We rent equipment to public libraries and need a library inventory scanning robot: a self-driving machine that records what stands on the shelves and has a touch screen for visitors.
Units change site every few weeks, travel in vans and get knocked.

1. Volume: 100 a year. We will also rent the same machine without its scanning equipment, for reception work, in larger numbers.
2. In one pass along an 800 mm aisle, photograph the spines and read the UHF RFID tags on both sides: seven tiers, books from 100 to 2,200 mm above the floor. A 6 m run may take five minutes.
3. Turn on the spot in a 550 mm gap. Lamps hang at 2,600 mm.
4. Doors on the way to the van are 2,000 mm high. One person with hand tools may take fifteen minutes to prepare the robot.
5. Mass: 32 kg at most.
6. Drive at 0.4 m/s or more between stacks, on carpet and hard floors, up 1:12 ramps and over 10 mm sills. Notice people and furniture.
7. Scan for five hours on a charge.
8. Carry 2 kg of leaflets or books within visitors' reach.
9. Screen of 12 inches or more, readable at 600 mm by a child (eyes at 900 mm) and a standing adult (1,600 mm).
10. Emergency stop to ISO 13850; finger gaps to ISO 13854. Hold on a ramp without power, yet let one person push it clear.
11. Below 45 dB(A) at 1 m while scanning.
12. Use our charging dock: two sprung contacts 40 mm apart, 75 mm above the floor, with an infrared beacon at about 125 mm.
13. Battery and fuses must be changeable without removing body covers.
14. The maker builds service robots in small batches. Large cavity tools are acceptable only for parts that the reception machine shares. Assembly is by fitters with hand tools and a bench press.

The designer's answer:

The shelves set the height and the gap sets the footprint, and the two pull against each other. I have to see books at 2,200 mm from a machine that turns in 550 mm. I give the base a diameter of 410 mm and budget 26 kg. My count of the parts comes nearer 28, so I use whichever figure is worse for each check.

**Seeing seven tiers at once**

One camera on a lift would need a pass for each tier. At 25 mm/s a 6 m run takes 4 minutes, so seven tiers take 28, against the five allowed. I therefore use a fixed mast with seven cameras a side, from 330 to 2,250 mm high. From 350 mm away each sees about 510 mm of shelf height. The widest step between cameras is 420 mm, so the pictures overlap by 90 and cover 75 to 2,505 mm. With a 4 ms exposure, 25 mm/s smears the picture by 0.1 mm.

Four RFID antennas sit inside the mast, two on each flank, at 640 and 1,540 mm. I expect each to read 500 mm up and down, so 140 to 2,040 mm. That covers tags near the foot of a top-tier book, but not one at its head.

An aluminium mast would be stiffer, but it would screen those antennas. I choose pultruded glass fibre with paint free of metal and carbon. The lower tube is 90 x 76 mm with 1.8 mm walls, the upper 60 x 54 with 1.6. They overlap by 150 mm, located by two bonded aluminium shoes. A year's supply is about 100 m of one profile and 115 m of the other, and grooves for windows, lamps and camera rail come with the profile. Even 20 N at the top gives only 20 x 1.645 = 33 N m at the upper saddle screws, an estimated 3 MPa, where such profiles bear well over 100 lengthwise.

The mast comes off for doors, for visitors and for the reception machine. An extruded saddle stays on it and bolts to the body with four M6 screws; a finger draws out its plug. Daily changes would soon wear out a locking patch, and threads in aluminium, so these four screws are plain, are tightened afresh each time and go into steel posts. The body is then 1,000 mm high, and the mast is a piece 2,064 mm long.

**Standing firm under a tall mast**

Two driven wheels, 300 mm apart, let the robot turn about its middle. If they and the casters were all rigid, an uneven floor would unload the drive. Springs would cure that, but 1 mm of sag across casters 240 mm apart moves the mast's top by 2,345 / 240 = 10 mm. So each drive wheel shares a milled aluminium carrier with its front caster, and the carrier rocks 4 degrees each way on a pin. The chassis stands on no spring.

The pin's height matters at a sill. A 50 mm caster meets a 10 mm edge at 53 degrees. With the pin 44 mm high and 38 ahead of it the wheel's centre, the edge turns the nose up: 38 - 19 x tan 53 = +13 mm of lever. A pin at axle height, 70 mm, would give 38 - 45 x tan 53 = -22, and the nose would dig in.

Behind, two casters stand 120 mm to each side and 120 back. They already sweep to 170 + 15 + 20 = 205 mm, the rim, so they cannot go further out. After reversing they bear only 105 mm back. An omni wheel has no trail, so one in a steel fork touches the floor 184 mm back, under the mast, whichever way the robot last moved. A fixed wheel 5 mm off the floor takes the first half of a sill for the small rear casters. The battery lies low and forward to balance the mast.

**Driving slowly and quietly**

A geared motor would add tooth noise and backlash at 25 mm/s, which is 3.4 rpm on a 140 mm tyre. I use direct-drive hub motors of 2.5 N m rated, together 5 / 0.07 = 71 N. A loaded 30 kg robot on a 1:12 ramp needs 30 x 9.81 x 0.083 = 24 N. On the level the drive wheels carry at least an estimated 82 N, and going up the ramp somewhat less, so the tyres need a friction above 0.3. Each wheel runs on two 6202 bearings, in a hub and cover turned from 6061. Even the whole 294 N on one wheel is small beside the static rating of each, about 3,750 N.

Spring-applied brakes of 1.5 N m hold each wheel; the ramp asks 24 x 0.07 / 2 = 0.84. A latching switch at the rear lifts them for pushing. There is no fan: the computers give their heat to the head frame and the camera rail.

The lidar looks out of a slot about 190 mm up, with a view of some 259 degrees, and a depth camera faces forward at 452 mm.

**A screen for a child and an adult**

The child looks almost level at the screen and the adult looks down at 49 degrees, so no fixed angle suits both. The 14 inch display tilts from 10 degrees forward to 32 back. The adult then sees it 17 degrees off square. Some 4 degrees more would bring the head's brow within 25 mm of the mast, where a finger could be caught.

If the head's estimated 2.5 kg all sat at the glass, 68 mm from the axis, it would ask 1.7 N m. The worm gearmotor gives 2, locks itself, and has a slip clutch for a hand that pushes the screen. The shaft runs in two flanged 8 mm bearings in a milled yoke.

**Frame and covers**

A 4 mm steel plate carries everything. Posts hold a 4 mm deck 87 mm above it, and a folded 2 mm steel spine rises from the deck. These are laser-cut, so changes need no tool. The large covers and the tray are moulded in PC-ABS, because the reception machine shares them; they get 1 degree of draft and about 3 degrees at shut-offs. Most small covers, and the mast's foot, collar and cap, are sintered nylon.

Motors, brakes, bearings, casters, battery, lidar, cameras, computers and RFID parts are bought.

**Leads and order of building**

The drives go in from below, then boards, posts, deck and spine. Base ring, slot liner, neck, tray and head follow, then skirt, tail wheel, service door, body covers and mast. Motor and brake leads are held on carrier and deck, with a loop between for the swing. The head cable loops at the tilt axis. Coiled leads cross the mast joint and draw out above the lower tube, so the halves are plugged before they slide together. The battery is plugged under its open hatch and goes in last; nothing is live before that.

**Check against the brief**

The changes that I ask for below are not yet in the model that follows. They all hold up its release.

1. Volume: suits these processes. The reception machine still needs blanks for the mast openings in its back cover; I have not designed them.
2. Photographs and five-minute run: met on paper, at 4 minutes. Tag reading: missed on paper for tags below 140 or above 2,040 mm; between those heights to be tested on full shelves. Two antennas span at most 2,000 of the 2,100 mm, so each side needs three, the lowest no higher than 600 mm, with the camera rails laid out afresh for them and at least six ports on the reader.
3. Gap: met; the mast's rear screw sweeps 462 mm. Height: met, 2,345 mm.
4. Doors: met, 1,000 mm without the mast. Fifteen minutes: to be tested. Van rides and knocks: not shown; the shock on mast joint, carrier pins and head has to be worked out, then tested.
5. Mass: met at 26 kg, and at the 28.4 that I count. Ballast and the other changes must stay within the 3.6 kg left.
6. Speed: met; I limit it to 0.5 m/s with the mast on. Ramp: met on torque; grip there, and drag on carpet, to be tested. Sills: to be tested, forwards at 0.3 m/s. Slower, the tyres may slip, and in reverse the small tail wheel meets the edge first, so the software must always turn the nose to a sill. Detection of people and furniture: to be tested ahead and abeam. Astern, 101 degrees are left to the dock sensor's one range finder, so more sensors must go there.
7. Five hours: 25.2 x 14 = 353 Wh at an estimated 61 W is 5.8. That is met on paper; the power draw is to be tested. Cells of 3.03 Ah would give the same pack 305 Wh, just 5.0 hours when new and under five with age, so I take cells of 3.5 Ah. At 87% of its first capacity the pack still gives 5.0 hours. It must be changed then, and not at the usual 80%, which would leave 4.6.
8. Tray: met, 2 kg at 672 mm.
9. Screen: met, 14 inches, with the adult 17 degrees off square.
10. Stop: met for height, at 810 mm; missed for colour, as the red button needs a yellow ground on the black cover. Whether its circuit reaches PL c, the least that ISO 13850 allows, has to be worked out. From 0.5 m/s it needs 0.10 m at 1.2 m/s2. Finger gap between head and mast: met, over 25 mm. Between the head's back and the neck: missed, as it closes to about 20 mm, and less near the hinge, at full forward tilt; above the hinge a like wedge closes as the screen leans back. The forward stop must come in until 25 mm stays open, and a soft bellows must fill both wedges, with the head's vents moved clear of it. Holding: met on brake torque; grip to be tested. Pushing clear: met with charge in the pack, missed with an empty one. The brakes then drag with 3 / 0.07 = 43 N, and the push must be low or the robot tips. The brakes need a sprung hand release, pulled from the rear; room for it has to be worked out.
11. Noise: to be tested.
12. Dock: contacts met, 40 mm apart at 76 mm; docking to be tested.
13. Service: met. The battery leaves through the floor with the robot on a stand, and the fuses lie behind a door with two screws.
14. Tooling: met; the mast needs profile dies but no cavity tools. Assembly: by screws, glue, hot tip, hand puller and press; that a bench press reaches every clinched part is still to be checked.

The main weakness is tipping. With the centre of mass an estimated 390 mm up, the lever over the front casters is about 129 mm: 26 x 9.81 x 0.129 = 33 N m, or 14 N at the mast's top. Anyone who leans on it will tip it. A forward push lifts the rear wheels sooner, about the carriers' pins, 38 mm nearer: at most 26 x 9.81 x 0.091 = 23 N m, or 10 N, as the carriers' own weight doesn't help, until the carriers meet their buffers. The wheels, pins and casters must move out as far as the gap allows, with low ballast, and be push-tested with the mast on and off: without it the weight lies further forward, and a pull on the screen lifts the rear wheels sooner. Even 32 x 9.81 x 0.275 = 86 N m would be only 37 N at the mast's top, so the mast must be off whenever visitors are in, and scans must wait until they have left. I have yet to ask the buyer whether libraries can work that way. For such daily changes its plug must give way to a kind that outlasts them. Rear lift also limits braking to an estimated 1.4 m/s2 down a ramp with the tray loaded, close above my 1.2. On uneven floors the tail wheel or a rear caster stands clear; I must work out how far the mast then rocks, and set the tail wheel's height to suit. Finally, the saddle's M6 x 14 screws must not be replaced by longer ones, which would stand in the camera rail's way.

design.py (build123d, millimetres) builds the pieces and their assembly, and ends with product, the parts list, where each made piece names the folder of its shop programs. Part 1 of 4:

FILE: design.py
"""Library inventory robot: a two-wheeled reception robot with a tilting screen and a fixed mast of cameras and RFID antennas."""
import functools
import math

from build123d import *


def grid(us, vs):
    return [(u, v) for u in us for v in vs]


def both(u):
    return (-u, u)


def polar(r, turn, centre=(0, 0)):
    return (centre[0] + r * math.cos(math.radians(turn)), centre[1] + r * math.sin(math.radians(turn)))


def bolt_circle(r, count, start=0):
    return [polar(r, start + 360 * k / count) for k in range(count)]


def shifted(spots, *centres):
    return [(u + c[0], v + c[1]) for c in centres for u, v in spots]


def mirrored(half):
    """A whole outline from its right half, which starts on the middle line."""
    return [(-u, v) for u, v in half[:0:-1]] + half


# ---- Holes
CLEAR = {2: 2.4, 2.9: 3.2, 3: 3.4, 3.5: 4.2, 4: 4.5, 5: 5.5, 6: 6.6, 10: 10.5}
PILOT = {2.9: 2.3, 3.5: 2.8}
CLINCH, STUD_D = {3: 4.2, 4: 5.4, 6: 8.7}, 5
INSERT = {3: 4, 5: 6.4}  # for heat-set inserts, whose knurls of 4.6 and 7.1 melt into the wall
GROMMET_HOLE = 28
COUNTERSINK = {4: 9.2}  # for ISO 10642
TIE_HOLE, TIE_PITCH = 4.5, 10  # a cable tie goes round the bridge between two holes

# ---- Base covers
WALL = 3
SEAM = 0.4
DRAFT, SHUT_OFF = 1, 3
LAND = 0.6  # no cover's edge runs out thinner
BASE_R = 205
SKIRT = [(192, 43), (199, 62), (200, 97)]  # radius, height
RING = [(BASE_R, 81), (199, 132), (184, 178)]
RING_STEP = (92, -114, -101)  # behind its front lip the ring ends higher: height, and where the slant begins and ends
SLOT_Z = (181, 202)
SLOT_R, SLOT_END = 173, 40
SLOT_BACK = [(0, -52), (45, -52), (166, 37)]  # the slot's back wall in plan
LINER_T, LINER_FEET = 2, [(-100, -2), (0, -44), (100, -2)]
SKIRT_LUG_R, SKIRT_LUG_TURNS = 180, (-90, -30, 60, 120, 210)
RING_WELL_R, RING_WELL_TURNS, FLOOR_WELLS = 163, (31, 72, 108, 149), grid(both(60), [-68])
DOOR_W, DOOR_TOP, DOOR_GAP = 146, 146, 0.8  # the fuses lie behind it
DOOR_SEAT_Y, DOOR_SCREWS = 182, grid(both(56), [110])
DOCK_SENSOR_Y, DOCK_SENSOR_Z, DOCK_EYES = 188, 124, grid((-9, 0, 9), [3])  # a range finder between two beacon receivers
RELEASE_AT, RELEASE_HOLE, RELEASE_BOSS = (37, 196, 125), 12, 20  # the switch that frees the wheel brakes for pushing

# ---- Body covers, which part at y = 0. Rows: height, half width, front, back, widest line, fullness in front and behind.
BODY = [(SLOT_Z[1], SLOT_R, -SLOT_R, SLOT_R, 0, 2, 2), (222, 157, -157, 158, 0, 2, 2), (246, 135, -135, 137, 0, 2, 2),
        (272, 117, -116, 120, 0, 2.1, 2.1), (305, 103, -101, 109, 0, 2.1, 2.3), (355, 96, -92, 105, 0, 2.2, 2.4),
        (430, 97, -90, 107, 0, 2.3, 2.5), (550, 102, -93, 114, 0, 2.3, 2.5), (690, 105, -97, 120, 0, 2.3, 2.5),
        (750, 98, -92, 120, 12, 2.4, 2.7), (810, 85, -80, 120, 25, 2.4, 3.3), (910, 74, -60, 120, 45, 2.4, 4)]
SHELL = 3.2
INLAY = 1.4
LAP, LAP_T, LAP_PLAY = 3, 1.5, 0.2  # the rear covers reach in behind the front ones
TAPE = 0.1
RIM = [(-120, 695), (-40, 696), (20, 700), (58, 714), (77, 745), (80, 780), (74, 816)]  # the tray's rim, from the side
TRAY_FLOOR = 672
BOWL = [(TRAY_FLOOR, 97, -89.5, 89.5, 8, 2.4, 2.6), (700, 98.5, -90.5, 91, 8, 2.4, 2.8), (750, 97, -92, 93, 10, 2.4, 3.2),
        (790, 81, -80, 88, 18, 2.4, 4), (845, 66, -70, 48, 10, 2.4, 4)]  # the hollow of tray and neck
NECK_SEAM = 738  # tray and neck are two pieces
BOWL_WALL = 2.2
WHITE_TOP = 531
PANEL_EDGE = [(0, 405), (38, 412), (66, 440), (84, 485), (95, 522), (107, 540)]  # half outlines, from the front
INSERT_EDGE = [(0, 254), (30, 257), (48, 270), (60, 305), (72, 365), (81, 423), (89, 480), (94, 530)]
TRIM_Z = (423, 502)
TRIM_WIDTH = 5
GRILLE_EDGE = [(0, 611), (40, 612), (68, 618), (83, 640), (87, 686)]
GRILLE_GROOVE = 3
MESH_HOLE, MESH_PITCH = 2, 7
LIGHT_Z, LIGHT_SIZE = 580, (19, 5)
DEPTH_Z, DEPTH_WINDOW, DEPTH_EYES = 452, (64, 21), [(-22, 9), (4, 11), (22, 9)]  # each eye's place and diameter
PANE_T, PANE_LEDGE, PANE_GAP, PANE_GASKET_T = 1, 2.5, 1.4, 2  # the camera's nose squeezes the foam against the pane
BUTTON_Z, BUTTON_HOLE, BUTTON_BEZEL, BUTTON_RING = 381, 22, 31, 45
STOP_AT, STOP_HOLE, STOP_BOSS, SEAT_T = (-60, 119, 810), 16, 33, 4.4  # within the 600 to 1700 of ISO 13850
STRAP_Z = (335, 440, 562, 625)
COVER_BOSS_X, COVER_BOSS_D, STRAP_SCREW_X = 83, 12, 50

# ---- Chassis
PLATE_Z, PLATE_T, PLATE_R = 62, 4, 194
PLATE_TOP = PLATE_Z + PLATE_T
EDGE_BREAK = 0.3  # on the plate's cut edges, which hands and leads meet
POST_D, POST_L, POSTS = 14, 87, grid(both(138), both(98))
DECK_Z, DECK_R = PLATE_TOP + POST_L, 178
DECK_TOP = DECK_Z + PLATE_T
DECK_WAYS = grid(both(34), [74])
CARRIER_X, NOSE_Y, REAR_CASTERS = 90, -121, grid(both(120), [120])  # the front casters ride on the wheel carriers, the rear ones brace the base sideways
CASTERS = [(CARRIER_X, NOSE_Y), (-CARRIER_X, NOSE_Y), *REAR_CASTERS]
FRONT_CASTER, REAR_CASTER = (25, 66), (20, PLATE_Z)  # wheel's radius, height: the front wheels swing inside the skirt, the rear ones under it
CASTER_TRAIL, CASTER_STEM, SWIVEL_H = 15, (10, 20), 11
SILL_WHEEL_AT, SILL_WHEEL_R, SILL_WHEEL_HOLES = (0, REAR_CASTERS[0][1]), 25, grid(both(16), both(16))
SILL_WHEEL_Z = SILL_WHEEL_R + 5  # clear of the floor: it takes half of a 10 mm sill ahead of the rear casters
OMNI_R, OMNI_W, OMNI_ROLLER, OMNI_SLEEVE = 20, 26, (12, 17), (10, 32)  # the tail wheel; diameter and length of its rollers and sleeve
OMNI_Y = BASE_R - OMNI_R - 1  # it has no trail, and so bears at the rim, under the mast, whichever way the robot moves
FORK_T, FORK_Y, FORK_EYE, FORK_SCREWS = 2, (149, 178), 9, grid([0], (156, 171))
FORK_X = OMNI_SLEEVE[1] / 2 + FORK_T
BATTERY, BATTERY_Y, STRAP_T, HATCH_T = (136, 84, 72), -108, 1.5, 2
PAD_T, PAD_GAP = 3, 2  # the hatch squeezes the foam by a third
BAY_H = BATTERY[2] + 2 * PAD_GAP
STRAP_W, HATCH, BATTERY_SCREWS = 60, (124, 126), grid(both(20), both(54))
HATCH_SCREWS = grid(both(54), [-54]) + grid(both(46), [54])  # the hatch fits one way round only
LIDAR_Y, LIDAR_D, LIDAR_HOLES = -100, 77, bolt_circle(28, 3, 90)
CONTACT_X, CONTACT_Y, CONTACT_SCREW_Y, CONTACT_T = 20, 201, 184, 0.8
CONTACT_BLOCK, BLOCK_SCREWS = (66, 27, 17), grid(both(8), [183])

# ---- Wheels and suspension. A wheel's own z points outward from the middle of its tyre.
WHEEL_R, TRACK, TYRE_W = 70, 300, 44
HUB_D, HUB_BORE, HUB_FACE, HUB_FLOOR, HUB_BOSS = 112, 98, -17, 12, 44
COVER_T, COVER_SPIGOT, HUB_SCREWS = 4, -14.5, bolt_circle(52.5, 6)
WHEEL_BEARING = (15, 35, 11)  # 6202, sealed on both sides
PRESS, LIGHT_PRESS, BUSH_PRESS, SPIGOT_PLAY, SHAFT_PLAY = 0.02, 0.01, 0.08, 0.06, 0.03
# Each carrier is a bogie: it shares the weight between its drive wheel and its front caster, so that the chassis stands on no spring.
# Its pivot lies so far ahead that the rear casters stay down to 2.3 m/s2 of braking, and so low that a sill's edge turns the nose up.
BOGIE_Y, BOGIE_Z, SWING = -68, 44, 4  # the pivot, and the degrees each way that a 10 mm sill takes
CARRIER_W, NOSE_L, TAIL_Y, CAP_L, CAP_T = 28, 30, 35, 46, 8
BRIDGE_Y, BRIDGE_GAP, KEEL_Z = (-78, -48), 4, 30  # the carrier dips under this bridge of the chassis plate
CARRIER_FACE = CARRIER_X + CARRIER_W / 2 - TRACK / 2
AXLE_FLAT, AXLE_END = 6, CARRIER_FACE - CARRIER_W - 2
BELLY_Z = WHEEL_R + 0.5 - AXLE_FLAT
CAP_SCREWS = grid(both(7), both(15))  # at 2.5 N m they draw the cap onto the axle's flat
BRAKE_D, BRAKE_L, BRAKE_SCREWS = 72, 24, grid(both(29), [0])
COVER_BOSS, BRAKE_HEX = 48, (41, 5)  # the brake's disc floats on a hexagon of the hub cover
CLIP_AT, CLIP_BORE, CLIP_REACH, CLIP_T = (-8, 100), 4.8, 10, 2  # holds the motor's lead on the carrier
BUSH_BORE, BUSH_D, BUSH_L, BUSH_FLANGE = 16, 20, 13, (24, 2.8)
PIN_PLAY, PIN_L, PIN_HEAD, PIN_SPIGOT = 0.16, 34, (22, 3), (10, 11)  # greased; pressing a bush in takes half of the play
PIVOT_POST, PIVOT_POST_SCREWS, PIVOT_BLOCK_H = (16, 30), grid([0], both(9.5)), 30  # block and post clamp the plate between them
PIVOT_POST_X = CARRIER_X + PIN_L / 2 + PIVOT_POST[0] / 2
BUFFER_L, BUFFER_TIP, BUFFER_X, BUFFER_REACH = 40, 14, 98, 48
CARRIER_TOP = round(DECK_Z - BUFFER_L - 0.2 - (BUFFER_REACH + BUFFER_TIP / 2) * math.tan(math.radians(SWING)), 1)
CARRIER_TIE, BRAKE_LEAD_TURN = (TAIL_Y - 6, 100), 15  # for the brake's lead

# ---- Spine
SPINE_X, SPINE_Y, SPINE_TOP, SPINE_T = 65, (-30, 55), 667, 2
SPINE_FOOT, FOOT_BAR = (92, SPINE_Y[0], 43), (24, 8)  # a bar clamps each foot right up to its bend
FOOT_BAR_X, FOOT_SCREW_Y = 80, (-21, 34)
SPINE_WAYS = grid([0], (300, 533))
SPACER_L, SPACER_FLATS, SPACER_Z = 43, 12, (595, 655)
ARM_SCREWS, NECK_SCREWS, MAST_POSTS = grid([15], SPACER_Z), grid(both(16), SPACER_Z), grid(both(52), SPACER_Z)
TRAY_TABS, TAB_T = grid((-3, 36), [658]), 2.5
SENSOR_Y, SENSOR_Z, SENSOR_T, SENSOR_SCREWS = -56, (405, 598), 1.5, grid([-19], (420, 570))
DEPTH_SCREWS = grid([0], both(30))
SPEAKER_BOX, SPEAKER_SCREWS = (-68, -8, 610, 664), grid([-19], (620, 646))  # front, back, bottom, top
BASS_BOX, BASS_SCREWS = (-60, 20, 262, 358), grid([-15], (280, 340))
WOOFER_D, MID_D, TWEETER_D, MID_X, TWEETER_X = 78, 40, 18, 21, 51

# ---- Neck and tilt axis
PIVOT = (0, 80, 868)
LEAN = 22
TILT_RANGE, OVERRUN = (-32, 10), 2
KNUCKLE_R = 34
NECK_Y, NECK_BAR, NECK_Z, NECK_BORE = SPINE_Y[1] + SPACER_L, (50, 10), (583, 881), 4
YOKE_X, YOKE_HALF, YOKE_H, YOKE_BASE = (26, 34), NECK_Y - PIVOT[1], 30, 11
YOKE_SCREWS, CHEEK_HOLES = grid(both(12), both(7)), bolt_circle(12.5, 3, -60)
NECK_FACE_SCREW, NAPE_SCREW = [(0, 808)], [(0, 835)]  # they hold the neck front and the top of the back cover
NECK_HOLES = [(NECK_SCREWS, 5, 10.5), (shifted(YOKE_SCREWS, (0, PIVOT[2])) + NECK_FACE_SCREW, 4, 8.5)]  # places, screw, counterbore
NECK_TIE_Z, HEAD_TIE_Z = (680, 750, 800), 36
NECK_TIES = grid(both(19), NECK_TIE_Z)
TILT_BEARING, BEARING_FLANGE = (8, 16, 5), 1  # F688
SHAFT_X, SHAFT_FLAT = (-38, 57), 3.2
LUG_X, LUG_T, LUG_SCREW, CLEVIS_Z, CLEVIS_T = 21.5, 8, 9, 5, 6
HORN_REACH, HORN_R, SPOT_FACE, SPOT_FACE_Z = 14.5, 3, 5, -12
NECK_WINDOW, SHROUD_TURNS = (122, 198), (111, 229)  # degrees about the pivot; the head's shroud covers the window at every tilt
SHROUD_GAP, SHROUD_T = 1.2, 2.5
SHROUD_BEVEL = 10  # degrees over which its lower lip is bevelled inside, to clear the neck's face at the forward stop
GEARBOX_L, MOTOR_SWING, ENCODER_GAP = 23, 15, 9

# ---- Head, upright, about its pivot
HEAD_W, HEAD_H, HEAD_R = 335, 227, 26
FACE, HEAD_SEAM = -68, -56
GLASS_T, BEZEL_T = 1.5, 2
SCREEN, SCREEN_Z = (310, 174), -3  # 14 inch, 16:9
PANEL, PANEL_Z, PANEL_T = (320, 185), -4, 5
EYE_Z, EYES = 97.5, [(-67, 12), (-45, 6), (-5, 4), (1, 2)]  # place, diameter
HEAD_BACK = [(HEAD_SEAM + LAND, HEAD_W, HEAD_H, 0), (-45, 308, 210, 3), (-36, 256, 180, 8)]  # depth, width, height, lift
HEAD_WALL = 2.2
BROW, BROW_RISE = [(0, 138, 31), (-22, 130, 28), (-70, 90, 12)], 20  # under the crown: half width, depth
BROW_R = 3  # at the tilt's hard stop the brow stays 25 from the mast, the gap for a finger of ISO 13854
FRAME_Y, FRAME_T = HEAD_SEAM, 3
HEAD_SCREWS = grid(both(140), both(103)) + grid(both(48), [-103])
HEAD_HOLE = 4  # for M3, with room for the scatter of two sintered covers
MICROPHONES = [(24, 0), (13, 6), (-13, 6), (-24, 0), (-13, -6), (13, -6)]  # an oval ring
ANTENNA_X, CAMERA_SOCKET_X = (-112, 50, 105), -63
TOUCH_SOCKET_X = -122

# ---- Mast, about its own middle line
MAST_Y = 190
LOWER = (90, 76, 10)  # width, depth, corner
UPPER = (60, 54, 5)
TUBE_WALL = {LOWER: 1.8, UPPER: 1.6}
MAST_ARC = 42  # the faces of both tubes curve about axes this far from the middle
TUBE_Z = {LOWER: (290, 1298), UPPER: (1148, 2298)}
COLLAR_H = 22
WINDOW_Z = {LOWER: TUBE_Z[LOWER], UPPER: (TUBE_Z[LOWER][1] + COLLAR_H, TUBE_Z[UPPER][1])}
WINDOW_W, WINDOW_T, WINDOW_LIP, SLIDE_PLAY, END_PLAY = 19, 2, 1.4, 0.4, 2.5  # windows and lamps slide in behind lips
WINDOW_SEAT = WINDOW_LIP + WINDOW_T + SLIDE_PLAY
CAP_H, CAP_SLANT = 47, 32
CAMERA_Z = [330, 750, 1010] + [1350 + 300 * k for k in range(4)]  # from 350 away each sees 510 of the shelves' height
CAMERAS = {LOWER: CAMERA_Z[:3], UPPER: CAMERA_Z[3:]}
CAMERA_Y, LENS_HOLE, CAMERA_HOLES, CAMERA_SEAT = -2, 16, [(-17, -17), (17, 17)], 5.6
PILLAR_L = (LOWER[0] - UPPER[0]) / 2
STRIP_L = {size: z1 - z0 - END_PLAY for size, (z0, z1) in WINDOW_Z.items()}
STRIP_Y, STRIP_W = 13, 7  # each lamp has a closed groove of its own, so that none of its light gets into the window
GROOVES = [(CAMERA_Y, WINDOW_W), (STRIP_Y, STRIP_W)]
HUB_Z, COMPUTER_Z, LAMP_SOCKET = {LOWER: 880, UPPER: 1810}, 480, (1, 27)
RAIL_T, RAIL_Z = 2, {LOWER: (TUBE_Z[LOWER][0], 1055), UPPER: (1180, TUBE_Z[UPPER][1] - 2)}  # the slack of the leads across the joint lies between the rails
RAIL_SCREWS = grid(both(5), [TUBE_Z[UPPER][1] - 9])  # the upper rail hangs from the cap
MAST_FOOT_H, LEAD_WAY = 9, 4  # a lamp's lead turns round the tube's end in a way in the foot or cap
SHOE_L, SHOE_SCREW_Z, SHOE_TURN, TONGUE_L = 130, (17, 113), 8, 16
RAIL_LOCK_Z, LOCK_Y, LOCK_T = TUBE_Z[LOWER][0] + TONGUE_L / 2, 30, 7  # the lower rail stands on the foot, and a screw through a bridge of the foot enters a notch in its edge
SHOE_PLAY = 0.15  # the shoes are bonded in a gauge, so that the rear glue line takes up the extrusions' scatter
FEED_Z, FEED_HOLE, FINGER_HOLE = 625, 16, 25  # a finger draws the mast's plug out through tube and saddle
SADDLE_L, SADDLE_T, SADDLE_TURN, SADDLE_PITCH = 170, 4, 17, 150
BRACKET_T, BRACKET_Z, BRACKET_Y = 4, (580, 686), SPINE_Y[1] + POST_L
ARM_X = SPINE_X + SPACER_L
ARM = [(66, BRACKET_Y + BRACKET_T / 2), (ARM_X + BRACKET_T / 2, 40), (ARM_X + BRACKET_T / 2, -6)]  # middle line of an arm
ARM_COVER = [(106, -18), (118, -14), (118, 42), (73, 149), (64, 145), (106, 42)]
ARM_COVER_Z, ARM_COVER_SCREW_Z = (575, 691), (600, 665)

# ---- Boards: size, mounting holes
PCB = 1.6
BOARDS = {"Power board": ((120, 76), grid(both(55), both(33))),
          "Wheel driver": ((56, 92), grid(both(23.5), both(41.5))),
          "Chassis controller": ((84, 52), grid(both(37.5), both(21.5))),
          "Body board": ((96, 124), grid(both(43), both(57))),
          "Light board": ((44, 26), grid(both(17.5), [0])),
          "Tilt encoder": ((24, 46), CHEEK_HOLES[:2]),
          "Dock sensor": ((44, 26), grid(both(17.5), [0])),
          "Camera hub": ((46, 84), [(-18.5, -22), (18.5, 22)])}
COMPUTERS = {"Head computer": ((100, 72), grid(both(46.5), both(32.5))),  # Pico-ITX
             "Mast computer": ((56, 85), grid(both(24.5), (-39, 19)))}  # holes at 58 x 49
RFID = {"RFID reader": ((50, 84), grid(both(21), both(31))),
        "RFID antenna": ((44, 104), grid([-5], both(48)))}  # its standoffs stand between the lanes of the leads
AERIAL_Z, PATCH, AERIAL_FEED = {LOWER: FEED_Z + 15, UPPER: 1540}, (40, 4), (4, 10)  # each antenna reads the tags within 500 above and below it
READER_PORTS, SMA_L, SMA_Z = (-19.5, -6.5, 6.5, 19.5), 9, 2  # four SMA sockets on its upper edge
SERIAL_Y, SERIAL_WAY = 9, (-20, 418)  # the reader lies behind the computer, and their lead passes through the rail
CHIP, THERMAL_PAD_T, SOCKET_H = 24, 1, 5.5  # each processor lies under its board, and gives its heat to the aluminium there
ENCODER_DROP, MIC_BOARD = 7, (60, 22)
POWER_AT, DRIVERS_AT, CONTROLLER_AT, BODY_BOARD_AT, HEAD_COMPUTER_AT = (0, 100), grid(both(31), [6]), (0, 120), (0, 420), (-92, 26)
TALL, SHORT, LONG = 8, 6, 25  # standoffs

# ---- Cable ties: where their bridges lie in each sheet
DECK_TIES = {"feed": [(22, -34), (40, 42)], "lidar": [(-20, -52), (0, 58)], "bus": grid((21, -21), [42]), "dock": [(-52, 116)], "release": [(52, 116)]}  # leads along y
DECK_CROSS_TIES = {"motor": grid((57, -57), [CLIP_AT[0]]), "brake": grid((76, -76), [56])}  # leads along x
WEB_TIES = {"trunk": grid([-30], (215, 280)), "link": [(28, 250)], "speakers": [(3, 578)], "depth": [(-4, 491)], "mast": [(28, 534)],
            **{lead: [(x, 546)] for lead, x in (("stop", -26), ("head", -36), ("encoder", -46), ("tilt", 36))}}
FLANGE_TIE, MICROPHONE_TIES = (38, 360), [(0, -34), (34, 34)]
RAIL_TIES = {LOWER: (400, 580, 710, 790, 965, 1045), UPPER: (1190, 1290, 1425, 1515, 1605, 1700, 1905, 2030, 2170)}  # heights of the rows of bridges
RAIL_LANES = {LOWER: 2, UPPER: 1}  # bridges to each side of the middle one

# ---- Pin orders that two boards or a board and a unit share
TRUNK_PINS = ["+12V_AMP", "VMAST", "+12V", "POWER_KEY", "GND", "GND", "STOP_LOOP", "GND"]
CONTROL_PINS = ["+12V_CTL", "+5V_LIDAR", "GND", "MAST_ON", "BAT_SENSE", "DOCK_SENSE", "POWER_HOLD", "KEY_SENSE", "STOP_LOOP", "BRAKE_OFF"]
BUS_PINS = ["+12V_CTL", "CANH", "CANL", "GND", "STOP_LOOP"]
BODY_PINS = ["CANH", "CANL", "GND", "USB1_D-", "USB1_D+", "GND", None, None]
HALL_PINS = ["+3V3", "HALL_U", "HALL_V", "HALL_W", "ENC_A", "ENC_B", "GND"]
PHASE_PINS = ["PHASE_U", "PHASE_V", "PHASE_W"]
BRAKE_PINS = ["VBRAKE", "BRAKE_RETURN"]
RELEASE_PINS = ["VRELEASE", None, "RELEASE"]
HUB_PINS = ["VMAST", "GND", "LAMP_ON"]
LAMP_PINS = ["VLAMP", "LAMP_RETURN"]
READER_PINS = ["+5V_RFID", "RFID_TX", "RFID_RX", "GND"]
LIDAR_PINS = ["+5V_LIDAR", "LIDAR_TX", "LIDAR_RX", "GND"]
DOCK_PINS = ["+3V3", "DOCK_SDA", "GND", "DOCK_SCL", "GND", "BEACON_L", "BEACON_R"]
HEAD_PINS = ["+12V_HEAD", "GND", "VBUS_IN", "USB_D-", "USB_D+", "GND", "GND", "AUDIO_L", "AUDIO_R", "GND"]
MAST_PINS = ["VMAST", "GND", "VBUS", "USB3_D-", "USB3_D+", "GND", "GND"]
ENCODER_PINS = ["+3V3", "SDA", "SCL", "GND"]
STOP_PINS = ["+12V_AUX", "STOP_LOOP", "+12V_TILT", "VTILT"]
SPEAKER_PINS = ["SPK_LP", "SPK_LN", "SPK_RN", "SPK_RP"]
MIC_PINS = ["+3V3", "MIC_SCK", "MIC_WS", "MIC_SD0", "MIC_SD1", "MIC_SD2", "GND"]


def usb_pins(port=""):
    """A hub's USB 2.0 port, or without a number its uplink. The fifth pin takes the screen."""
    return ["VBUS" if port else "VBUS_IN", f"USB{port}_D-", f"USB{port}_D+", "GND", "GND"]


# ---- Features
CUT, KEEP = Mode.SUBTRACT, Mode.INTERSECT
SIDES = (-1, 1)


def level(z):
    """Sketch plane (x, y) that extrudes up."""
    return Plane.XY.offset(z)


def front(y):
    """Sketch plane (x, z) that extrudes forward."""
    return Plane.XZ.offset(-y)


def side(x):
    """Sketch plane (y, z) that extrudes to the right."""
    return Plane.YZ.offset(x)


def rounds(plane, spots, d, length, mode=Mode.ADD):
    """Round bosses on a sketch plane."""
    with BuildSketch(plane) as circles:
        with Locations(*spots):
            Circle(d / 2)
    extrude(circles.sketch, length, dir=plane.z_dir, mode=mode)


def holes(plane, spots, d, depth):
    rounds(plane, spots, d, depth, CUT)


def tie_bridges(plane, spots, depth, across=(1, 0)):
    """A hole on each side of each place; neighbours share one."""
    holes(plane, sorted({(u + s * across[0], v + s * across[1]) for u, v in spots for s in both(TIE_PITCH / 2)}), TIE_HOLE, depth)


def pads(plane, spots, size, length, r=0, mode=Mode.ADD):
    """Rectangular pads on a sketch plane, with corners of radius r."""
    with BuildSketch(plane) as shapes:
        with Locations(*spots):
            RectangleRounded(*size, r) if r else Rectangle(*size)
    extrude(shapes.sketch, length, dir=plane.z_dir, mode=mode)


def pockets(plane, spots, size, depth, r=0):
    pads(plane, spots, size, depth, r, CUT)


def prism(plane, corners, length, r=0, mode=Mode.ADD):
    with BuildSketch(plane) as outline:
        Polygon(*corners, align=None)
        if r:
            fillet(outline.vertices(), r)
    extrude(outline.sketch, length, dir=plane.z_dir, mode=mode)


def hexagon(plane, flats, length, mode=Mode.ADD):
    with BuildSketch(plane) as outline:
        RegularPolygon(flats / 2, 6, major_radius=False)
    extrude(outline.sketch, length, dir=plane.z_dir, mode=mode)


def oblong(plane, spot, size, length, mode=Mode.ADD):
    """An upright slot with round ends."""
    with BuildSketch(plane) as slot:
        with Locations(spot):
            SlotOverall(*size, rotation=90)
    extrude(slot.sketch, length, dir=plane.z_dir, mode=mode)


def turned(profile, mode=Mode.ADD):
    """A half section (radius, z), revolved about z."""
    with BuildSketch(Plane.XZ) as half:
        Polygon(*profile, align=None)
    revolve(half.sketch, Axis.Z, mode=mode)


def beside(line, by):
    """The corners of a line, moved sideways to its right."""
    ways = [Vector(b[1] - a[1], a[0] - b[0]).normalized() for a, b in zip(line, line[1:])]
    mitres = [(p + q) / (1 + p.dot(q)) for p, q in zip(ways[:1] + ways, ways + ways[-1:])]
    return [(u + by * m.X, v + by * m.Y) for (u, v), m in zip(line, mitres)]


def folded(plane, line, t, length):
    """Sheet of thickness t, folded along a middle line with an inner radius of t."""
    with BuildSketch(plane) as section:
        Polygon(*beside(line, t / 2), *beside(line, -t / 2)[::-1], align=None)
        for k, (a, b, c) in enumerate(zip(line, line[1:], line[2:]), 1):
            left = math.copysign(1, (b[0] - a[0]) * (c[1] - b[1]) - (b[1] - a[1]) * (c[0] - b[0]))
            for face, radius in ((left, 2 * t), (-left, t)):
                fillet(section.vertices().sort_by_distance((*beside(line, face * t / 2)[k], 0))[0], radius)
    extrude(section.sketch, length, dir=plane.z_dir)


def drafted(plane, spots, d, length, mode=Mode.ADD, way=1):
    """Moulded bosses or bores of diameter d on the plane, which widen from there by way times the draft."""
    with Locations(plane), Locations(*spots):
        Cone(d / 2, d / 2 + way * length * math.tan(math.radians(DRAFT)), length, align=(Align.CENTER, Align.CENTER, Align.MIN), mode=mode)


def rib(plane, spots, size, height, mode=Mode.ADD, taper=DRAFT):
    """Moulded ribs or notches that taper away from the plane."""
    with BuildSketch(plane) as roots:
        with Locations(*spots):
            Rectangle(*size)
    extrude(roots.sketch, height, taper=taper, mode=mode)


def round_off(piece, places, r):
    """Rounds the edge of a piece that lies nearest to each place."""
    fillet([piece.edges().sort_by_distance(place)[0] for place in places], r)


# ---- The body's skin
def row_at(rows, z):
    """The row at height z, on smooth curves through the rows, and the rate at which each size changes there."""
    rates = [[(v - u) / (b[0] - a[0]) for u, v in zip(a, b)] for a, b in zip(rows, rows[1:])]
    slopes = [rates[0], *([2 * p * q / (p + q) if p * q > 0 else 0 for p, q in zip(a, b)] for a, b in zip(rates, rates[1:])), rates[-1]]
    k = max([0] + [i for i, r in enumerate(rows[:-1]) if r[0] <= z])
    h = rows[k + 1][0] - rows[k][0]
    t = (z - rows[k][0]) / h
    terms = list(zip(rows[k], rows[k + 1], slopes[k], slopes[k + 1]))
    return ([a + (b - a) * t * t * (3 - 2 * t) + h * t * (1 - t) * (p * (1 - t) - q * t) for a, b, p, q in terms],
            [(b - a) * 6 * t * (1 - t) / h + p * (1 - t) * (1 - 3 * t) + q * t * (3 * t - 2) for a, b, p, q in terms])


def girth(rows, z, inset=0, count=24):
    """Points round the section at height z, a wall of inset further in."""
    (_, half, y0, y1, mid, n0, n1), rate = row_at(rows, z)
    half, y0, y1 = (v - way * inset * math.hypot(1, s) for v, way, s in zip((half, y0, y1), (1, -1, 1), rate[1:4]))
    points = []
    for c, s in bolt_circle(1, count, 90):
        n, depth = (n1, y1 - mid) if s > 0 else (n0, mid - y0)
        reach = (abs(c) ** n + abs(s) ** n) ** (-1 / n)
        points.append((half * c * reach, mid + depth * s * reach, z))
    return points


def hoop(rows, z, inset):
    return Wire([Edge.make_spline([Vector(p) for p in girth(rows, z, inset)], periodic=True, parameters=list(range(25)))])


def lofted(rows, z0, z1, inset, steps):
    return Solid.make_loft([hoop(rows, z0 + (z1 - z0) * k / steps, inset) for k in range(steps + 1)])


@functools.cache
def skin(inset=0):
    past = 1 if inset > 0 else 0
    return lofted(BODY, BODY[0][0] - past, BODY[-1][0] + past, inset, 30)


@functools.cache
def bowl(wall=0):
    return lofted(BOWL, TRAY_FLOOR - wall, BOWL[-1][0] + wall, -wall, 24)


@functools.cache
def layer(outer, inner):
    return skin(outer) - skin(inner)


def front_y(z):
    return round(row_at(BODY, z)[0][2], 1)


@functools.cache
def under_rim(inset=0):
    """All that lies under the tray's rim, behind the neck's face and inside the knuckle."""
    chin, brow, crown = (polar(KNUCKLE_R - inset, turn, PIVOT[1:]) for turn in (228, 135, 45))
    nape, tangents = polar(60, -45, crown), [Vector(1, 0), Vector(polar(1, 138))]
    rim = Edge.make_spline([Vector(p) for p in (*RIM, polar(KNUCKLE_R, 228, PIVOT[1:]))], tangents)
    points = [rim @ (k / 24) + (rim % (k / 24)).cross(Vector(0, 0, inset)) for k in range(24)]
    with BuildPart() as room:
        with BuildSketch(side(-130)):
            with BuildLine():
                Spline(*points, chin, tangents=tangents)
                ThreePointArc(chin, brow, crown)
                Polyline(crown, nape, (nape[0], 380), (RIM[0][0], 380), points[0])
            make_face()
        extrude(amount=260, dir=(1, 0, 0))
    return room.part


def shield(edge, grow=0, top=800):
    """The room above a U-shaped outline of the front, up to top, from the seam forward."""
    points = beside(mirrored(edge), grow)
    x, z = points[-1]
    with BuildPart() as room:
        with BuildSketch(front(5)):
            with BuildLine():
                Spline(*points)
                Polyline((x, z), (x, 810), (-x, 810), (-x, z))
            make_face()
            Rectangle(400, 2 * top, mode=KEEP)
        extrude(amount=250, dir=(0, -1, 0))
    return room.part


def mast_section(size, inset=0):
    """Outline of a mast tube: bowed in front and behind, flat at the sides."""
    width, depth, corner = size
    with BuildSketch() as outline:
        Rectangle(width - 2 * inset, 2 * depth)
        for way in SIDES:
            with Locations((0, way * MAST_ARC)):
                Circle(MAST_ARC + depth / 2 - inset, mode=KEEP)
        fillet(outline.vertices(), max(corner - inset, 1))
    return outline.sketch


# ---- Frames that pieces share
FLIP = Rot(180, 0, 0)
HEAD = Pos(PIVOT) * Rot(-LEAN, 0, 0)
MAST = Pos(0, MAST_Y, 0)
HANDS = {"left": Rot(0, 0, 0), "right": Rot(0, 0, 180)}  # the robot's own left lies at +x
CROWN = Pos(0, HEAD_SEAM, HEAD_H / 2 + 0.5) * Rot(BROW_RISE, 0, 0)
MIC_SEAT = CROWN * Pos(0, 12, -HEAD_WALL) * FLIP
BUTTON_SEAT = Plane((0, front_y(BUTTON_Z) + 1, BUTTON_Z), x_dir=(1, 0, 0), z_dir=(0, -1, 0))
STOP_SEAT, RELEASE_SEAT = (Plane(at, x_dir=(-1, 0, 0), z_dir=(0, 1, 0)) for at in (STOP_AT, RELEASE_AT))
PANE_SEAT = front(front_y(DEPTH_Z) + PANE_T).location * Pos(0, DEPTH_Z)


def rear(y):
    """Sketch plane (-x, z) that extrudes backward."""
    return Plane((0, y, 0), x_dir=(-1, 0, 0), z_dir=(0, 1, 0))


def on_tube(size, way, turn, z, proud=0):
    """A plane on a mast tube's front (-1) or back (1), turn degrees from the middle, that looks outward."""
    angle = 90 * way + turn
    return Plane((*polar(MAST_ARC + size[1] / 2 + proud, angle, (0, -way * MAST_ARC)), z), z_dir=(*polar(1, angle), 0))


def on_arm(way, z, proud=0):
    """A plane on the slanted part of a bracket arm, that looks outward."""
    (x0, y0), (x1, y1) = beside(ARM[:2], -BRACKET_T / 2 - proud)
    return Plane((way * (x0 + x1) / 2, (y0 + y1) / 2, z), z_dir=(way * (y0 - y1), x1 - x0, 0))


def board_holes(name, *centres):
    return shifted((BOARDS | COMPUTERS | RFID)[name][1], *centres)


MIDDLE = [(0, 0)]
SKIRT_SCREWS = [polar(SKIRT_LUG_R, turn) for turn in SKIRT_LUG_TURNS]
RING_WELLS = [polar(RING_WELL_R, turn) for turn in RING_WELL_TURNS]
PIVOT_POST_FEET = shifted(PIVOT_POST_SCREWS, *grid(both(PIVOT_POST_X), [BOGIE_Y]))
DECK_SCREWS = POSTS + PIVOT_POST_FEET
FOOT_SCREWS = grid(both(FOOT_BAR_X), FOOT_SCREW_Y)
BUFFERS = shifted(grid((BUFFER_X, -BUFFER_X), both(BUFFER_REACH)), (0, BOGIE_Y))
CLIP_SCREW = (CLIP_AT[0] - CLIP_REACH, CLIP_AT[1])
LUG_SCREWS = shifted(grid(both(LUG_X), both(LUG_SCREW)), (0, CLEVIS_Z))
STRAP_SCREWS = grid(both(STRAP_SCREW_X), STRAP_Z)
PLATE_STANDOFFS = board_holes("Power board", POWER_AT) + board_holes("Wheel driver", *DRIVERS_AT)
SADDLE_SCREWS = grid(both(SADDLE_TURN), (FEED_Z - SADDLE_PITCH / 2, FEED_Z + SADDLE_PITCH / 2))
SHOE_SCREWS = grid(both(SHOE_TURN), [TUBE_Z[UPPER][0] + z for z in SHOE_SCREW_Z])
TONGUE_SCREWS = {"foot": (LOWER, TUBE_Z[LOWER][0] + TONGUE_L / 2), "collar": (LOWER, TUBE_Z[LOWER][1] - TONGUE_L / 2), "cap": (UPPER, TUBE_Z[UPPER][1] - TONGUE_L / 2)}


# ---- Chassis
def make_chassis_plate():
    top, ahead, behind = level(0), NOSE_Y - NOSE_L / 2 - 5, BRAKE_D / 2 + 5
    with BuildPart() as plate:
        rounds(top, MIDDLE, 2 * PLATE_R, PLATE_T)
        pockets(top, grid(both(TRACK / 2 + 24), [0]), (100, 2 * WHEEL_R + 12), PLATE_T, 6)
        pockets(top, grid(both(CARRIER_X + 10), [(BRIDGE_Y[1] + behind) / 2]), (CARRIER_W + 34, behind - BRIDGE_Y[1]), PLATE_T, 4)
        pockets(top, grid(both(CARRIER_X), [0]), (58, 22), PLATE_T, 6)  # for the motors' leads
        pockets(top, grid(both(CARRIER_X - 6), [(ahead + BRIDGE_Y[0]) / 2]), (CARRIER_W + 20, BRIDGE_Y[0] - ahead), PLATE_T, 4)
        pockets(top, [(0, BATTERY_Y)], (BATTERY[0] + 2 * HATCH_T + 3, BATTERY[1] + 3), PLATE_T, 4)
        pockets(top, [(0, BATTERY_Y)], (STRAP_W + 4, HATCH[1]), PLATE_T, 2)
        holes(top, POSTS + PIVOT_POST_FEET, CLEAR[6], PLATE_T)
        holes(top, REAR_CASTERS, CLEAR[CASTER_STEM[0]], PLATE_T)
        holes(top, shifted(SILL_WHEEL_HOLES, SILL_WHEEL_AT) + FORK_SCREWS + shifted(HATCH_SCREWS, (0, BATTERY_Y)) + SKIRT_SCREWS, 4, PLATE_T)
        holes(top, BLOCK_SCREWS, CLEAR[3.5], PLATE_T)
        holes(top, PLATE_STANDOFFS, CLINCH[3], PLATE_T)
    return plate.part


def make_deck():
    top = level(0)
    with BuildPart() as deck:
        rounds(top, MIDDLE, 2 * DECK_R, PLATE_T)
        pockets(top, grid(both(TRACK / 2 + 26), [0]), (100, 2 * WHEEL_R + 12), PLATE_T, 12)
        pockets(top, [(0, 4)], (96, 56), PLATE_T, 12)
        holes(top, grid(both(90), [104]), 52, PLATE_T)
        holes(top, PLATE_STANDOFFS, 7, PLATE_T)  # a driver reaches the boards' screws below
        holes(top, POSTS + PIVOT_POST_FEET, CLEAR[6], PLATE_T)
        holes(top, FOOT_SCREWS, CLINCH[6], PLATE_T)
        holes(top, BUFFERS, CLEAR[5], PLATE_T)
        holes(top, DECK_WAYS + [(0, LIDAR_Y)], GROMMET_HOLE, PLATE_T)
        holes(top, shifted(LIDAR_HOLES, (0, LIDAR_Y)), CLEAR[3], PLATE_T)
        holes(top, LINER_FEET + FLOOR_WELLS + RING_WELLS, 4, PLATE_T)
        holes(top, board_holes("Chassis controller", CONTROLLER_AT), CLINCH[3], PLATE_T)
        tie_bridges(top, sum(DECK_TIES.values(), []), PLATE_T)
        tie_bridges(top, sum(DECK_CROSS_TIES.values(), []), PLATE_T, (0, 1))
    return deck.part


def tapped_ends(spots, length, thread, depth=18):
    holes(level(0), spots, thread, depth)
    holes(level(length), spots, thread, -depth)


def make_post():
    with BuildPart() as post:
        rounds(level(0), MIDDLE, POST_D, POST_L)
        chamfer(post.edges().filter_by(GeomType.CIRCLE), 0.5)
        tapped_ends(MIDDLE, POST_L, 6)
    return post.part


def make_mast_post():
    """Of steel, because the mast's screws go in and out daily."""
    return make_post()


def sleeve(outer, inner, length):
    with BuildPart() as ring:
        rounds(level(0), MIDDLE, outer, length)
        holes(level(0), MIDDLE, inner, length)
    return ring.part


def make_spacer():
    """It is tightened on a stud of the spine."""
    with BuildPart() as spacer:
        hexagon(level(0), SPACER_FLATS, SPACER_L)
        tapped_ends(MIDDLE, SPACER_L, STUD_D)
    return spacer.part


def make_battery():
    with BuildPart() as pack:
        pads(level(0), MIDDLE, BATTERY[:2], BATTERY[2])
        fillet(pack.edges(), 3)
    return pack.part


def make_battery_pad():
    with BuildPart() as pad:
        pads(level(0), MIDDLE, (58, 62), PAD_T, 5)
    return pad.part


def make_battery_strap():
    t = STRAP_T
    leg, top = BATTERY[1] / 2 + 0.5 + t / 2, BAY_H + t / 2
    half = [(leg, top), (leg, t / 2), (HATCH[1] / 2 - 2, t / 2)]
    with BuildPart() as strap:
        folded(side(-STRAP_W / 2), [(-y, z) for y, z in half[::-1]] + half, t, STRAP_W)
        holes(level(0), BATTERY_SCREWS, CLEAR[5], t)
    return strap.part


def make_battery_hatch():
    """The pack is strapped to this tray and comes out downward with it. The ends keep it from sliding."""
    t, width = HATCH_T, 52
    end = BATTERY[0] / 2 + 0.5 + t / 2
    with BuildPart() as hatch:
        folded(front(width / 2), [(-end, 22), (-end, t / 2), (end, t / 2), (end, 22)], t, width)
        pads(level(0), MIDDLE, HATCH, t, 6)
        holes(level(0), HATCH_SCREWS, CLEAR[4] + 0.3, t)
        holes(level(0), BATTERY_SCREWS, CLINCH[4], t)
    return hatch.part


def make_contact_block():
    width, depth, height = CONTACT_BLOCK
    with BuildPart() as block:
        pads(level(0), [(0, CONTACT_Y - depth / 2)], (width, depth), height)
        fillet(block.edges().filter_by(Axis.X).group_by(Axis.Z)[-1], 1.5)
        holes(level(0), BLOCK_SCREWS, PILOT[3.5], 14.5)
        holes(level(height), grid(both(CONTACT_X), [CONTACT_SCREW_Y]), PILOT[2.9], -11)
        pads(level(height), [(0, CONTACT_SCREW_Y + 2)], (2 * CONTACT_X - 24.6, 16), 2)  # keeps the contacts apart and square
        x, ear = DOOR_SCREWS[1][0], DOOR_SCREWS[1][1] - PLATE_TOP
        pads(level(0), [(0, DOOR_SEAT_Y - 4)], (2 * x, 8), height - 3)
        pads(level(0), grid(both(x), [DOOR_SEAT_Y - 5]), (12, 10), ear + 6, 1.5)  # ears for the service door
        holes(front(DOOR_SEAT_Y), grid(both(x), [ear]), INSERT[3], 10)
    return block.part


def make_charging_contact():
    t = CONTACT_T
    with BuildPart() as contact:
        folded(side(-12), [(CONTACT_SCREW_Y - 7, t / 2), (CONTACT_Y + t / 2, t / 2), (CONTACT_Y + t / 2, -14)], t, 24)
        pads(level(0), [(0, CONTACT_SCREW_Y - 13)], (4.8, 12), t)  # 4.8 x 0.8 quick-connect tab, DIN 46244
        holes(level(0), [(0, CONTACT_SCREW_Y)], CLEAR[2.9], t)
    return contact.part


def make_lidar():
    with BuildPart() as lidar:
        turned([(0, 0), (LIDAR_D / 2, 0), (LIDAR_D / 2, 22), (31, 24), (29, 41), (27, 43), (0, 43)])
        holes(level(0), LIDAR_HOLES, 3, 8)
    return lidar.part

def make_grommet(panel):
    r = GROMMET_HOLE / 2
    with BuildPart() as grommet:
        turned([(r - 2, -3), (r - 0.5, -3), (r + 1.2, 0), (r, 0), (r, panel), (r + 3, panel), (r + 3, panel + 2), (r - 2, panel + 2), (r - 3, panel), (r - 3, 0)])
    return grommet.part


def make_caster_stem(size):
    _, height = size
    with BuildPart() as stem:
        turned([(r, height - SWIVEL_H + z) for r, z in ((0, -1.5), (6, -1.5), (6, -0.05), (4, -0.05), (4, 4), (15, 4), (15, 6), (13, 7), (0, 7))])
        hexagon(level(height), 19, -4)
        rounds(level(height), MIDDLE, *CASTER_STEM)
    return stem.part


def make_caster_fork(size):
    axle, swivel = (CASTER_TRAIL, size[0]), size[1] - SWIVEL_H
    with BuildPart() as fork:
        rounds(level(swivel), MIDDLE, 31, 4)
        for x in (-12, 10):
            prism(side(x), [(-9, swivel + 3), (axle[0] - 7, axle[1] - 6), (axle[0] + 8, axle[1] - 6), (10, swivel + 3)], 2, 2)
        rounds(side(-12), [axle], 6, 24)
        holes(level(swivel), MIDDLE, 8.1, 4)
    return fork.part


def make_caster_wheel(r):
    with BuildPart() as wheel:
        rounds(side(-9.8), MIDDLE, 2 * r, 19.6)
        fillet(wheel.edges().filter_by(GeomType.CIRCLE), 4)
        holes(side(-10), MIDDLE, 6.1, 20)
    return wheel.part


def make_sill_wheel_fork():
    with BuildPart() as fork:
        pads(level(PLATE_Z), MIDDLE, (42, 42), -2, 4)
        for x in (-12, 10):
            prism(side(x), [(-14, PLATE_Z), (-8, SILL_WHEEL_Z - 7), (8, SILL_WHEEL_Z - 7), (14, PLATE_Z)], 2, 1.5)
        rounds(side(-12), [(0, SILL_WHEEL_Z)], 6, 24)
        holes(level(PLATE_Z), SILL_WHEEL_HOLES, CLEAR[4], -2)
    return fork.part


def make_tail_fork():
    """Its cheeks lean back, so that the wheel stands under the skirt's edge."""
    (y0, y1), t, eye = FORK_Y, FORK_T, FORK_EYE
    x, web, knee, foot = FORK_X - t / 2, PLATE_Z - t / 2, PLATE_Z - 12, OMNI_R - eye
    cheek = [(y0, PLATE_TOP), (y0, knee), (OMNI_Y - eye, foot), (OMNI_Y + eye, foot), (OMNI_Y + eye, OMNI_R + eye / 2), (y1, knee), (y1, PLATE_TOP)]
    with BuildPart() as fork:
        folded(rear(y0), [(-x, foot), (-x, web), (x, web), (x, foot)], t, OMNI_Y + eye - y0)
        prism(side(-FORK_X), cheek, 2 * FORK_X, 3, KEEP)
        holes(side(-FORK_X), [(OMNI_Y, OMNI_R)], CLEAR[6], 2 * FORK_X)
        holes(level(PLATE_Z), FORK_SCREWS, CLEAR[4], -t)
    return fork.part


def make_tail_wheel():
    (d, length), rows = OMNI_ROLLER, zip(both(OMNI_W / 4), (0, 45))
    pitch, tip = OMNI_R - d / 2, math.sqrt(OMNI_R ** 2 - (length / 2) ** 2)
    with BuildPart() as roller:
        with BuildSketch():
            with BuildLine():
                ThreePointArc((tip, -length / 2), (OMNI_R, 0), (tip, length / 2))
                Polyline((tip, length / 2), (pitch, length / 2), (pitch, -length / 2), (tip, -length / 2))
            make_face()
        revolve(axis=Axis((pitch, 0, 0), (0, 1, 0)))
    with BuildPart() as wheel:
        rounds(level(-OMNI_W / 2), MIDDLE, 2 * pitch - d + 2, OMNI_W)
        for z, start in rows:
            with Locations((0, 0, z)), PolarLocations(0, 4, start):
                add(roller.part)
                Box(2 * pitch + 6, 4, d / 2, rotation=(0, 0, 45))
        holes(level(-OMNI_W / 2), MIDDLE, OMNI_SLEEVE[0] + 0.1, OMNI_W)
    return wheel.part


def make_tail_wheel_sleeve():
    r, end, bore, shoulder = OMNI_SLEEVE[0] / 2, OMNI_SLEEVE[1] / 2, 3.1, OMNI_W / 2 + 0.2
    with BuildPart() as inner:
        turned([(bore, -end), (r + 1.5, -end), (r + 1.5, -shoulder), (r, -shoulder), (r, shoulder), (r + 1.5, shoulder), (r + 1.5, end), (bore, end)])
    return inner.part


# ---- Hub wheels
def make_wheel_hub():
    """Its boss is bored through, so that an anvil backs the bearing's inner ring and the axle's end under the press."""
    _, seat, width = WHEEL_BEARING
    r, bore, boss, seat, floor = HUB_D / 2, HUB_BORE / 2, HUB_BOSS / 2, (seat - PRESS) / 2, HUB_FLOOR
    with BuildPart() as hub:
        turned([(bore + 0.5, HUB_FACE), (r - 0.5, HUB_FACE), (r, HUB_FACE + 0.5), (r, floor + 3), (r - 1, floor + 4), (boss + 3, floor + 4), (boss, floor + 7),
                (boss, floor + 15), (boss - 1, floor + 16), (seat - 2, floor + 16), (seat - 2.5, floor + 15.5), (seat - 2.5, floor + width),
                (seat, floor + width), (seat, floor + 0.5), (seat + 0.5, floor), (bore - 3, floor), (bore - 3, floor - 2), (bore, floor - 2), (bore, HUB_FACE + 0.5)])
        holes(level(HUB_FACE), HUB_SCREWS, 3, 9)
    return hub.part


def make_hub_cover():
    _, seat, width = WHEEL_BEARING
    r, spigot, boss, seat, back, end = HUB_D / 2, (HUB_BORE - SPIGOT_PLAY) / 2, COVER_BOSS / 2, (seat - PRESS) / 2, HUB_FACE - COVER_T, COVER_SPIGOT - width - 2
    with BuildPart() as cover:
        turned([(seat - 2.5, end), (boss - 2, end), (boss, end + 1), (boss, back), (r - 1, back), (r - 0.5, back + 0.5), (r - 0.5, HUB_FACE),
                (spigot, HUB_FACE), (spigot, COVER_SPIGOT - 0.5), (spigot - 0.5, COVER_SPIGOT), (seat + 0.5, COVER_SPIGOT), (seat, COVER_SPIGOT - 0.5),
                (seat, end + 2), (seat - 2.5, end + 2)])
        holes(level(back), HUB_SCREWS, CLEAR[3], COVER_T)
        with BuildSketch(level(end)):
            Circle(boss + 1)
            RegularPolygon(BRAKE_HEX[0] / 2, 6, major_radius=False, mode=CUT)
        extrude(amount=BRAKE_HEX[1], mode=CUT)
    return cover.part


def make_wheel_brake():
    """Magnet body, armature and pressure plate, with the room for the disc between them."""
    r, bore, top = BRAKE_D / 2, COVER_BOSS / 2 + 1, BRAKE_L
    with BuildPart() as brake:
        turned([(10, 0), (r, 0), (r, top), (bore, top), (bore, top - 2), (r - 3, top - 2), (r - 3, top - 5), (bore, top - 5), (bore, top - 7), (10, top - 7)])
        holes(level(0), BRAKE_SCREWS, 4, 9)
    return brake.part


def make_brake_disc():
    face, t = level(BRAKE_L - 4.9), 2.8
    with BuildPart() as disc:
        rounds(face, MIDDLE, BRAKE_D - 8, t)
        hexagon(face, BRAKE_HEX[0] + 0.1, t, CUT)
    return disc.part


def make_tyre():
    with BuildPart() as tyre:
        rounds(level(-TYRE_W / 2), MIDDLE, 2 * WHEEL_R, TYRE_W)
        fillet(tyre.edges().filter_by(GeomType.CIRCLE), 9)
        holes(level(-TYRE_W / 2), MIDDLE, HUB_D + 0.05, TYRE_W)
        for z in both(6):
            turned([(WHEEL_R - 2, z - 1), (WHEEL_R + 1, z - 1.5), (WHEEL_R + 1, z + 1.5), (WHEEL_R - 2, z + 1)], CUT)
    return tyre.part


def make_magnet_ring():
    return sleeve(HUB_BORE - SPIGOT_PLAY, 88, 22)


def make_stator():
    axle, _, width = WHEEL_BEARING
    with BuildPart() as stator:
        rounds(level(AXLE_END), MIDDLE, axle, HUB_FLOOR + width - AXLE_END)
        rounds(level(COVER_SPIGOT + 0.3), MIDDLE, 19, HUB_FLOOR - COVER_SPIGOT - 0.3)
        turned([(9, -4), (26, -4), (26, -10), (43.5, -10), (43.5, 8), (26, 8), (26, 2), (9, 2)])  # spider and laminations
        with BuildSketch(level(-12.5)):
            with PolarLocations(35, 18):
                Rectangle(12, 8.5)
        extrude(amount=23)  # coils
        rounds(level(-11), MIDDLE, 48, PCB)  # Hall sensors and encoder
        pockets(level(AXLE_END), [(0, -AXLE_FLAT - 2)], (axle, 4), CARRIER_FACE - AXLE_END)  # the flat's end stops on the axle cap, and keeps the hub off the brake
    return stator.part


def bearing_rings(size, flange=0):
    bore, outside, width = size
    race = round(bore + 0.32 * (outside - bore), 1)
    with BuildPart() as outer:
        rounds(level(0), MIDDLE, outside, width)
        chamfer(outer.edges().filter_by(GeomType.CIRCLE), 0.3)
        if flange:
            rounds(level(width), MIDDLE, outside + 2, -flange)
        holes(level(0), MIDDLE, race + 0.1, width)
    return sleeve(race, bore, width), outer.part


# ---- Suspension
def carrier_outline():
    """From the tail over the top to the nose, and back underneath, clear of the trailing caster."""
    tip, seat, dip = NOSE_Y - NOSE_L / 2, FRONT_CASTER[1], PLATE_Z - BRIDGE_GAP
    y0, y1 = BRIDGE_Y[0] - BRIDGE_GAP, BRIDGE_Y[1] + BRIDGE_GAP
    return [(TAIL_Y, BELLY_Z), (TAIL_Y, CARRIER_TOP), (y1, CARRIER_TOP), (y1, dip), (y0, dip), (y0, CARRIER_TOP), (tip, CARRIER_TOP), (tip, seat),
            (NOSE_Y + 20, seat), (BOGIE_Y - 7, KEEL_Z), (-CAP_L / 2 - 15, KEEL_Z), (-CAP_L / 2 - 5, BELLY_Z)]


def make_wheel_carrier():
    axle, flank = WHEEL_BEARING[0], side(-CARRIER_W / 2)
    with BuildPart() as carrier:
        prism(flank, carrier_outline(), CARRIER_W, 5.5)
        oblong(flank, (0, WHEEL_R - axle / 2), (2 * axle, axle + 0.06), CARRIER_W, CUT)
        holes(flank, [(BOGIE_Y, BOGIE_Z)], BUSH_D, CARRIER_W)
        holes(flank, shifted(BRAKE_SCREWS, (0, WHEEL_R)) + [CARRIER_TIE], CLEAR[4], CARRIER_W)
        for way in SIDES:
            holes(side(way * CARRIER_W / 2), [CLIP_SCREW], 4, -way * 10)
        holes(level(BELLY_Z), CAP_SCREWS, 6, 16)
        holes(level(FRONT_CASTER[1]), [(0, NOSE_Y)], CASTER_STEM[0], CASTER_STEM[1] + 6)
    return carrier.part


def make_pivot_post():
    with BuildPart() as post:
        pads(level(0), MIDDLE, PIVOT_POST, POST_L)
        tapped_ends(PIVOT_POST_SCREWS, POST_L, 6)
    return post.part


def make_pivot_block():
    """It hangs under the chassis plate, on two screws that go on into the pivot post."""
    face, eye = side(PIVOT_POST[0] / 2), [(0, BOGIE_Z - PLATE_Z)]
    with BuildPart() as block:
        pads(level(0), MIDDLE, PIVOT_POST, -PIVOT_BLOCK_H)
        holes(face, eye, PIN_SPIGOT[0], -PIN_SPIGOT[1] - 1)
        holes(face, eye, CLEAR[6], -PIVOT_POST[0])
        holes(level(0), PIVOT_POST_SCREWS, CLEAR[6], -PIVOT_BLOCK_H)
    return block.part


def make_pivot_pin():
    journal, head, spigot, tip, end = (BUSH_BORE - PIN_PLAY) / 2, PIN_HEAD[0] / 2, (PIN_SPIGOT[0] - SHAFT_PLAY) / 2, -PIN_SPIGOT[1], PIN_L + PIN_HEAD[1]
    with BuildPart() as pin:
        turned([(0, tip), (spigot - 0.5, tip), (spigot, tip + 0.5), (spigot, 0), (journal - 0.3, 0), (journal, 0.3), (journal, PIN_L), (head, PIN_L), (head, end), (0, end)])
        holes(level(tip), MIDDLE, 6, 18)
    return pin.part


def make_axle_cap():
    with BuildPart() as cap:
        pads(level(0), MIDDLE, (CARRIER_W, CAP_L), CAP_T, 3)
        holes(level(0), CAP_SCREWS, CLEAR[6], CAP_T)
    return cap.part


def make_bush():
    bore, r, (flange, t) = BUSH_BORE / 2, (BUSH_D + BUSH_PRESS) / 2, BUSH_FLANGE
    with BuildPart() as bush:
        turned([(bore, 0.3 - BUSH_L), (bore + 0.3, -BUSH_L), (r - 0.5, -BUSH_L), (r, 1 - BUSH_L), (r, 0), (flange / 2, 0), (flange / 2, t), (bore, t)])
    return bush.part


def make_cable_clip():
    """Its screw stands on the origin, and the lead runs along y."""
    eye, width = [(CLIP_REACH, CLIP_BORE / 2 + 1)], 9
    with BuildPart() as clip:
        pads(level(0), [((CLIP_REACH - 5) / 2, 0)], (CLIP_REACH + 5, width), CLIP_T)
        rounds(front(width / 2), eye, CLIP_BORE + 2, width)
        holes(front(width / 2), eye, CLIP_BORE, width)
        holes(level(0), MIDDLE, CLEAR[4], CLIP_T)
    return clip.part


def make_buffer():
    with BuildPart() as buffer:
        turned([(0, -BUFFER_L), (BUFFER_TIP / 2, -BUFFER_L), (10, -BUFFER_L / 4), (10, 0), (0, 0)])
        holes(level(0), MIDDLE, 5, -11)
    return buffer.part


# ---- Base covers
def wells(plane, spots, height):
    """Moulded wells for M4 screws, with their floors on the plane."""
    drafted(plane, spots, 13, height)
    drafted(plane.offset(LINER_T), spots, 9, height, CUT)
    holes(plane, spots, CLEAR[4] + 0.5, LINER_T)


def make_skirt():
    (r0, z0), (r1, z1), (r2, z2) = SKIRT
    with BuildPart() as skirt:
        with BuildSketch(Plane.XZ):
            with BuildLine():
                for t in (0, WALL):
                    RadiusArc((r0 - t, z0), (r1 - t, z1), -32)
                    Line((r1 - t, z1), (r2 - t, z2))
                Line((r0, z0), (r0 - WALL, z0))
                Line((r2, z2), (r2 - WALL, z2))
            make_face()
        revolve(axis=Axis.Z)
        for turn in SKIRT_LUG_TURNS:
            rib(level(z0).rotated((0, 0, turn)), [(SKIRT_LUG_R + 6, 0)], (11.6, 12), WALL - 0.5)
        wells(Plane((0, 0, PLATE_Z), x_dir=(-1, 0, 0), z_dir=(0, 0, -1)), SKIRT_SCREWS, PLATE_Z - z0)
        rib(level(z2), [(0, CONTACT_Y)], (CONTACT_BLOCK[0] + 4.5, 30), PLATE_TOP - 0.5 - z2, CUT, SHUT_OFF)
    return skirt.part


def behind_slot(by=0):
    """Plan of all that lies behind the lidar slot's back wall."""
    wall = beside(mirrored(SLOT_BACK), by)
    return wall + [(wall[-1][0], 300), (wall[0][0], 300)]


def ring_shoulder(inset):
    """The cone that closes the lidar slot at the back."""
    (r, z), top = RING[-1], SLOT_Z[1] - SEAM
    with BuildPart() as shoulder:
        turned([(0, z), (r - inset, z), (SLOT_R - inset, top), (0, top)])
        prism(side(-250), [(-250, z), (SLOT_END + inset, z), (SLOT_END + inset, SLOT_Z[0]), (SLOT_END + inset + 1.2, top), (-250, top)], 500, mode=CUT)
    return shoulder.part


def ring_wall(outer=0, inner=WALL):
    """What lies between two depths under the base ring's face."""
    faces = [[(r - depth, z) for r, z in RING] for depth in (outer, inner)]
    with BuildPart() as wall:
        with BuildSketch(Plane.XZ):
            with BuildLine():
                for face, end in zip(faces, (0, -1)):
                    ThreePointArc(*face)
                    Line(faces[0][end], faces[1][end])
            make_face()
        revolve(axis=Axis.Z)
    return wall.part


def doorway(mode, gap=0):
    rib(level(RING[0][1]), [(0, BASE_R)], (DOOR_W - 2 * gap, 100), DOOR_TOP - gap - RING[0][1], mode, SHUT_OFF)
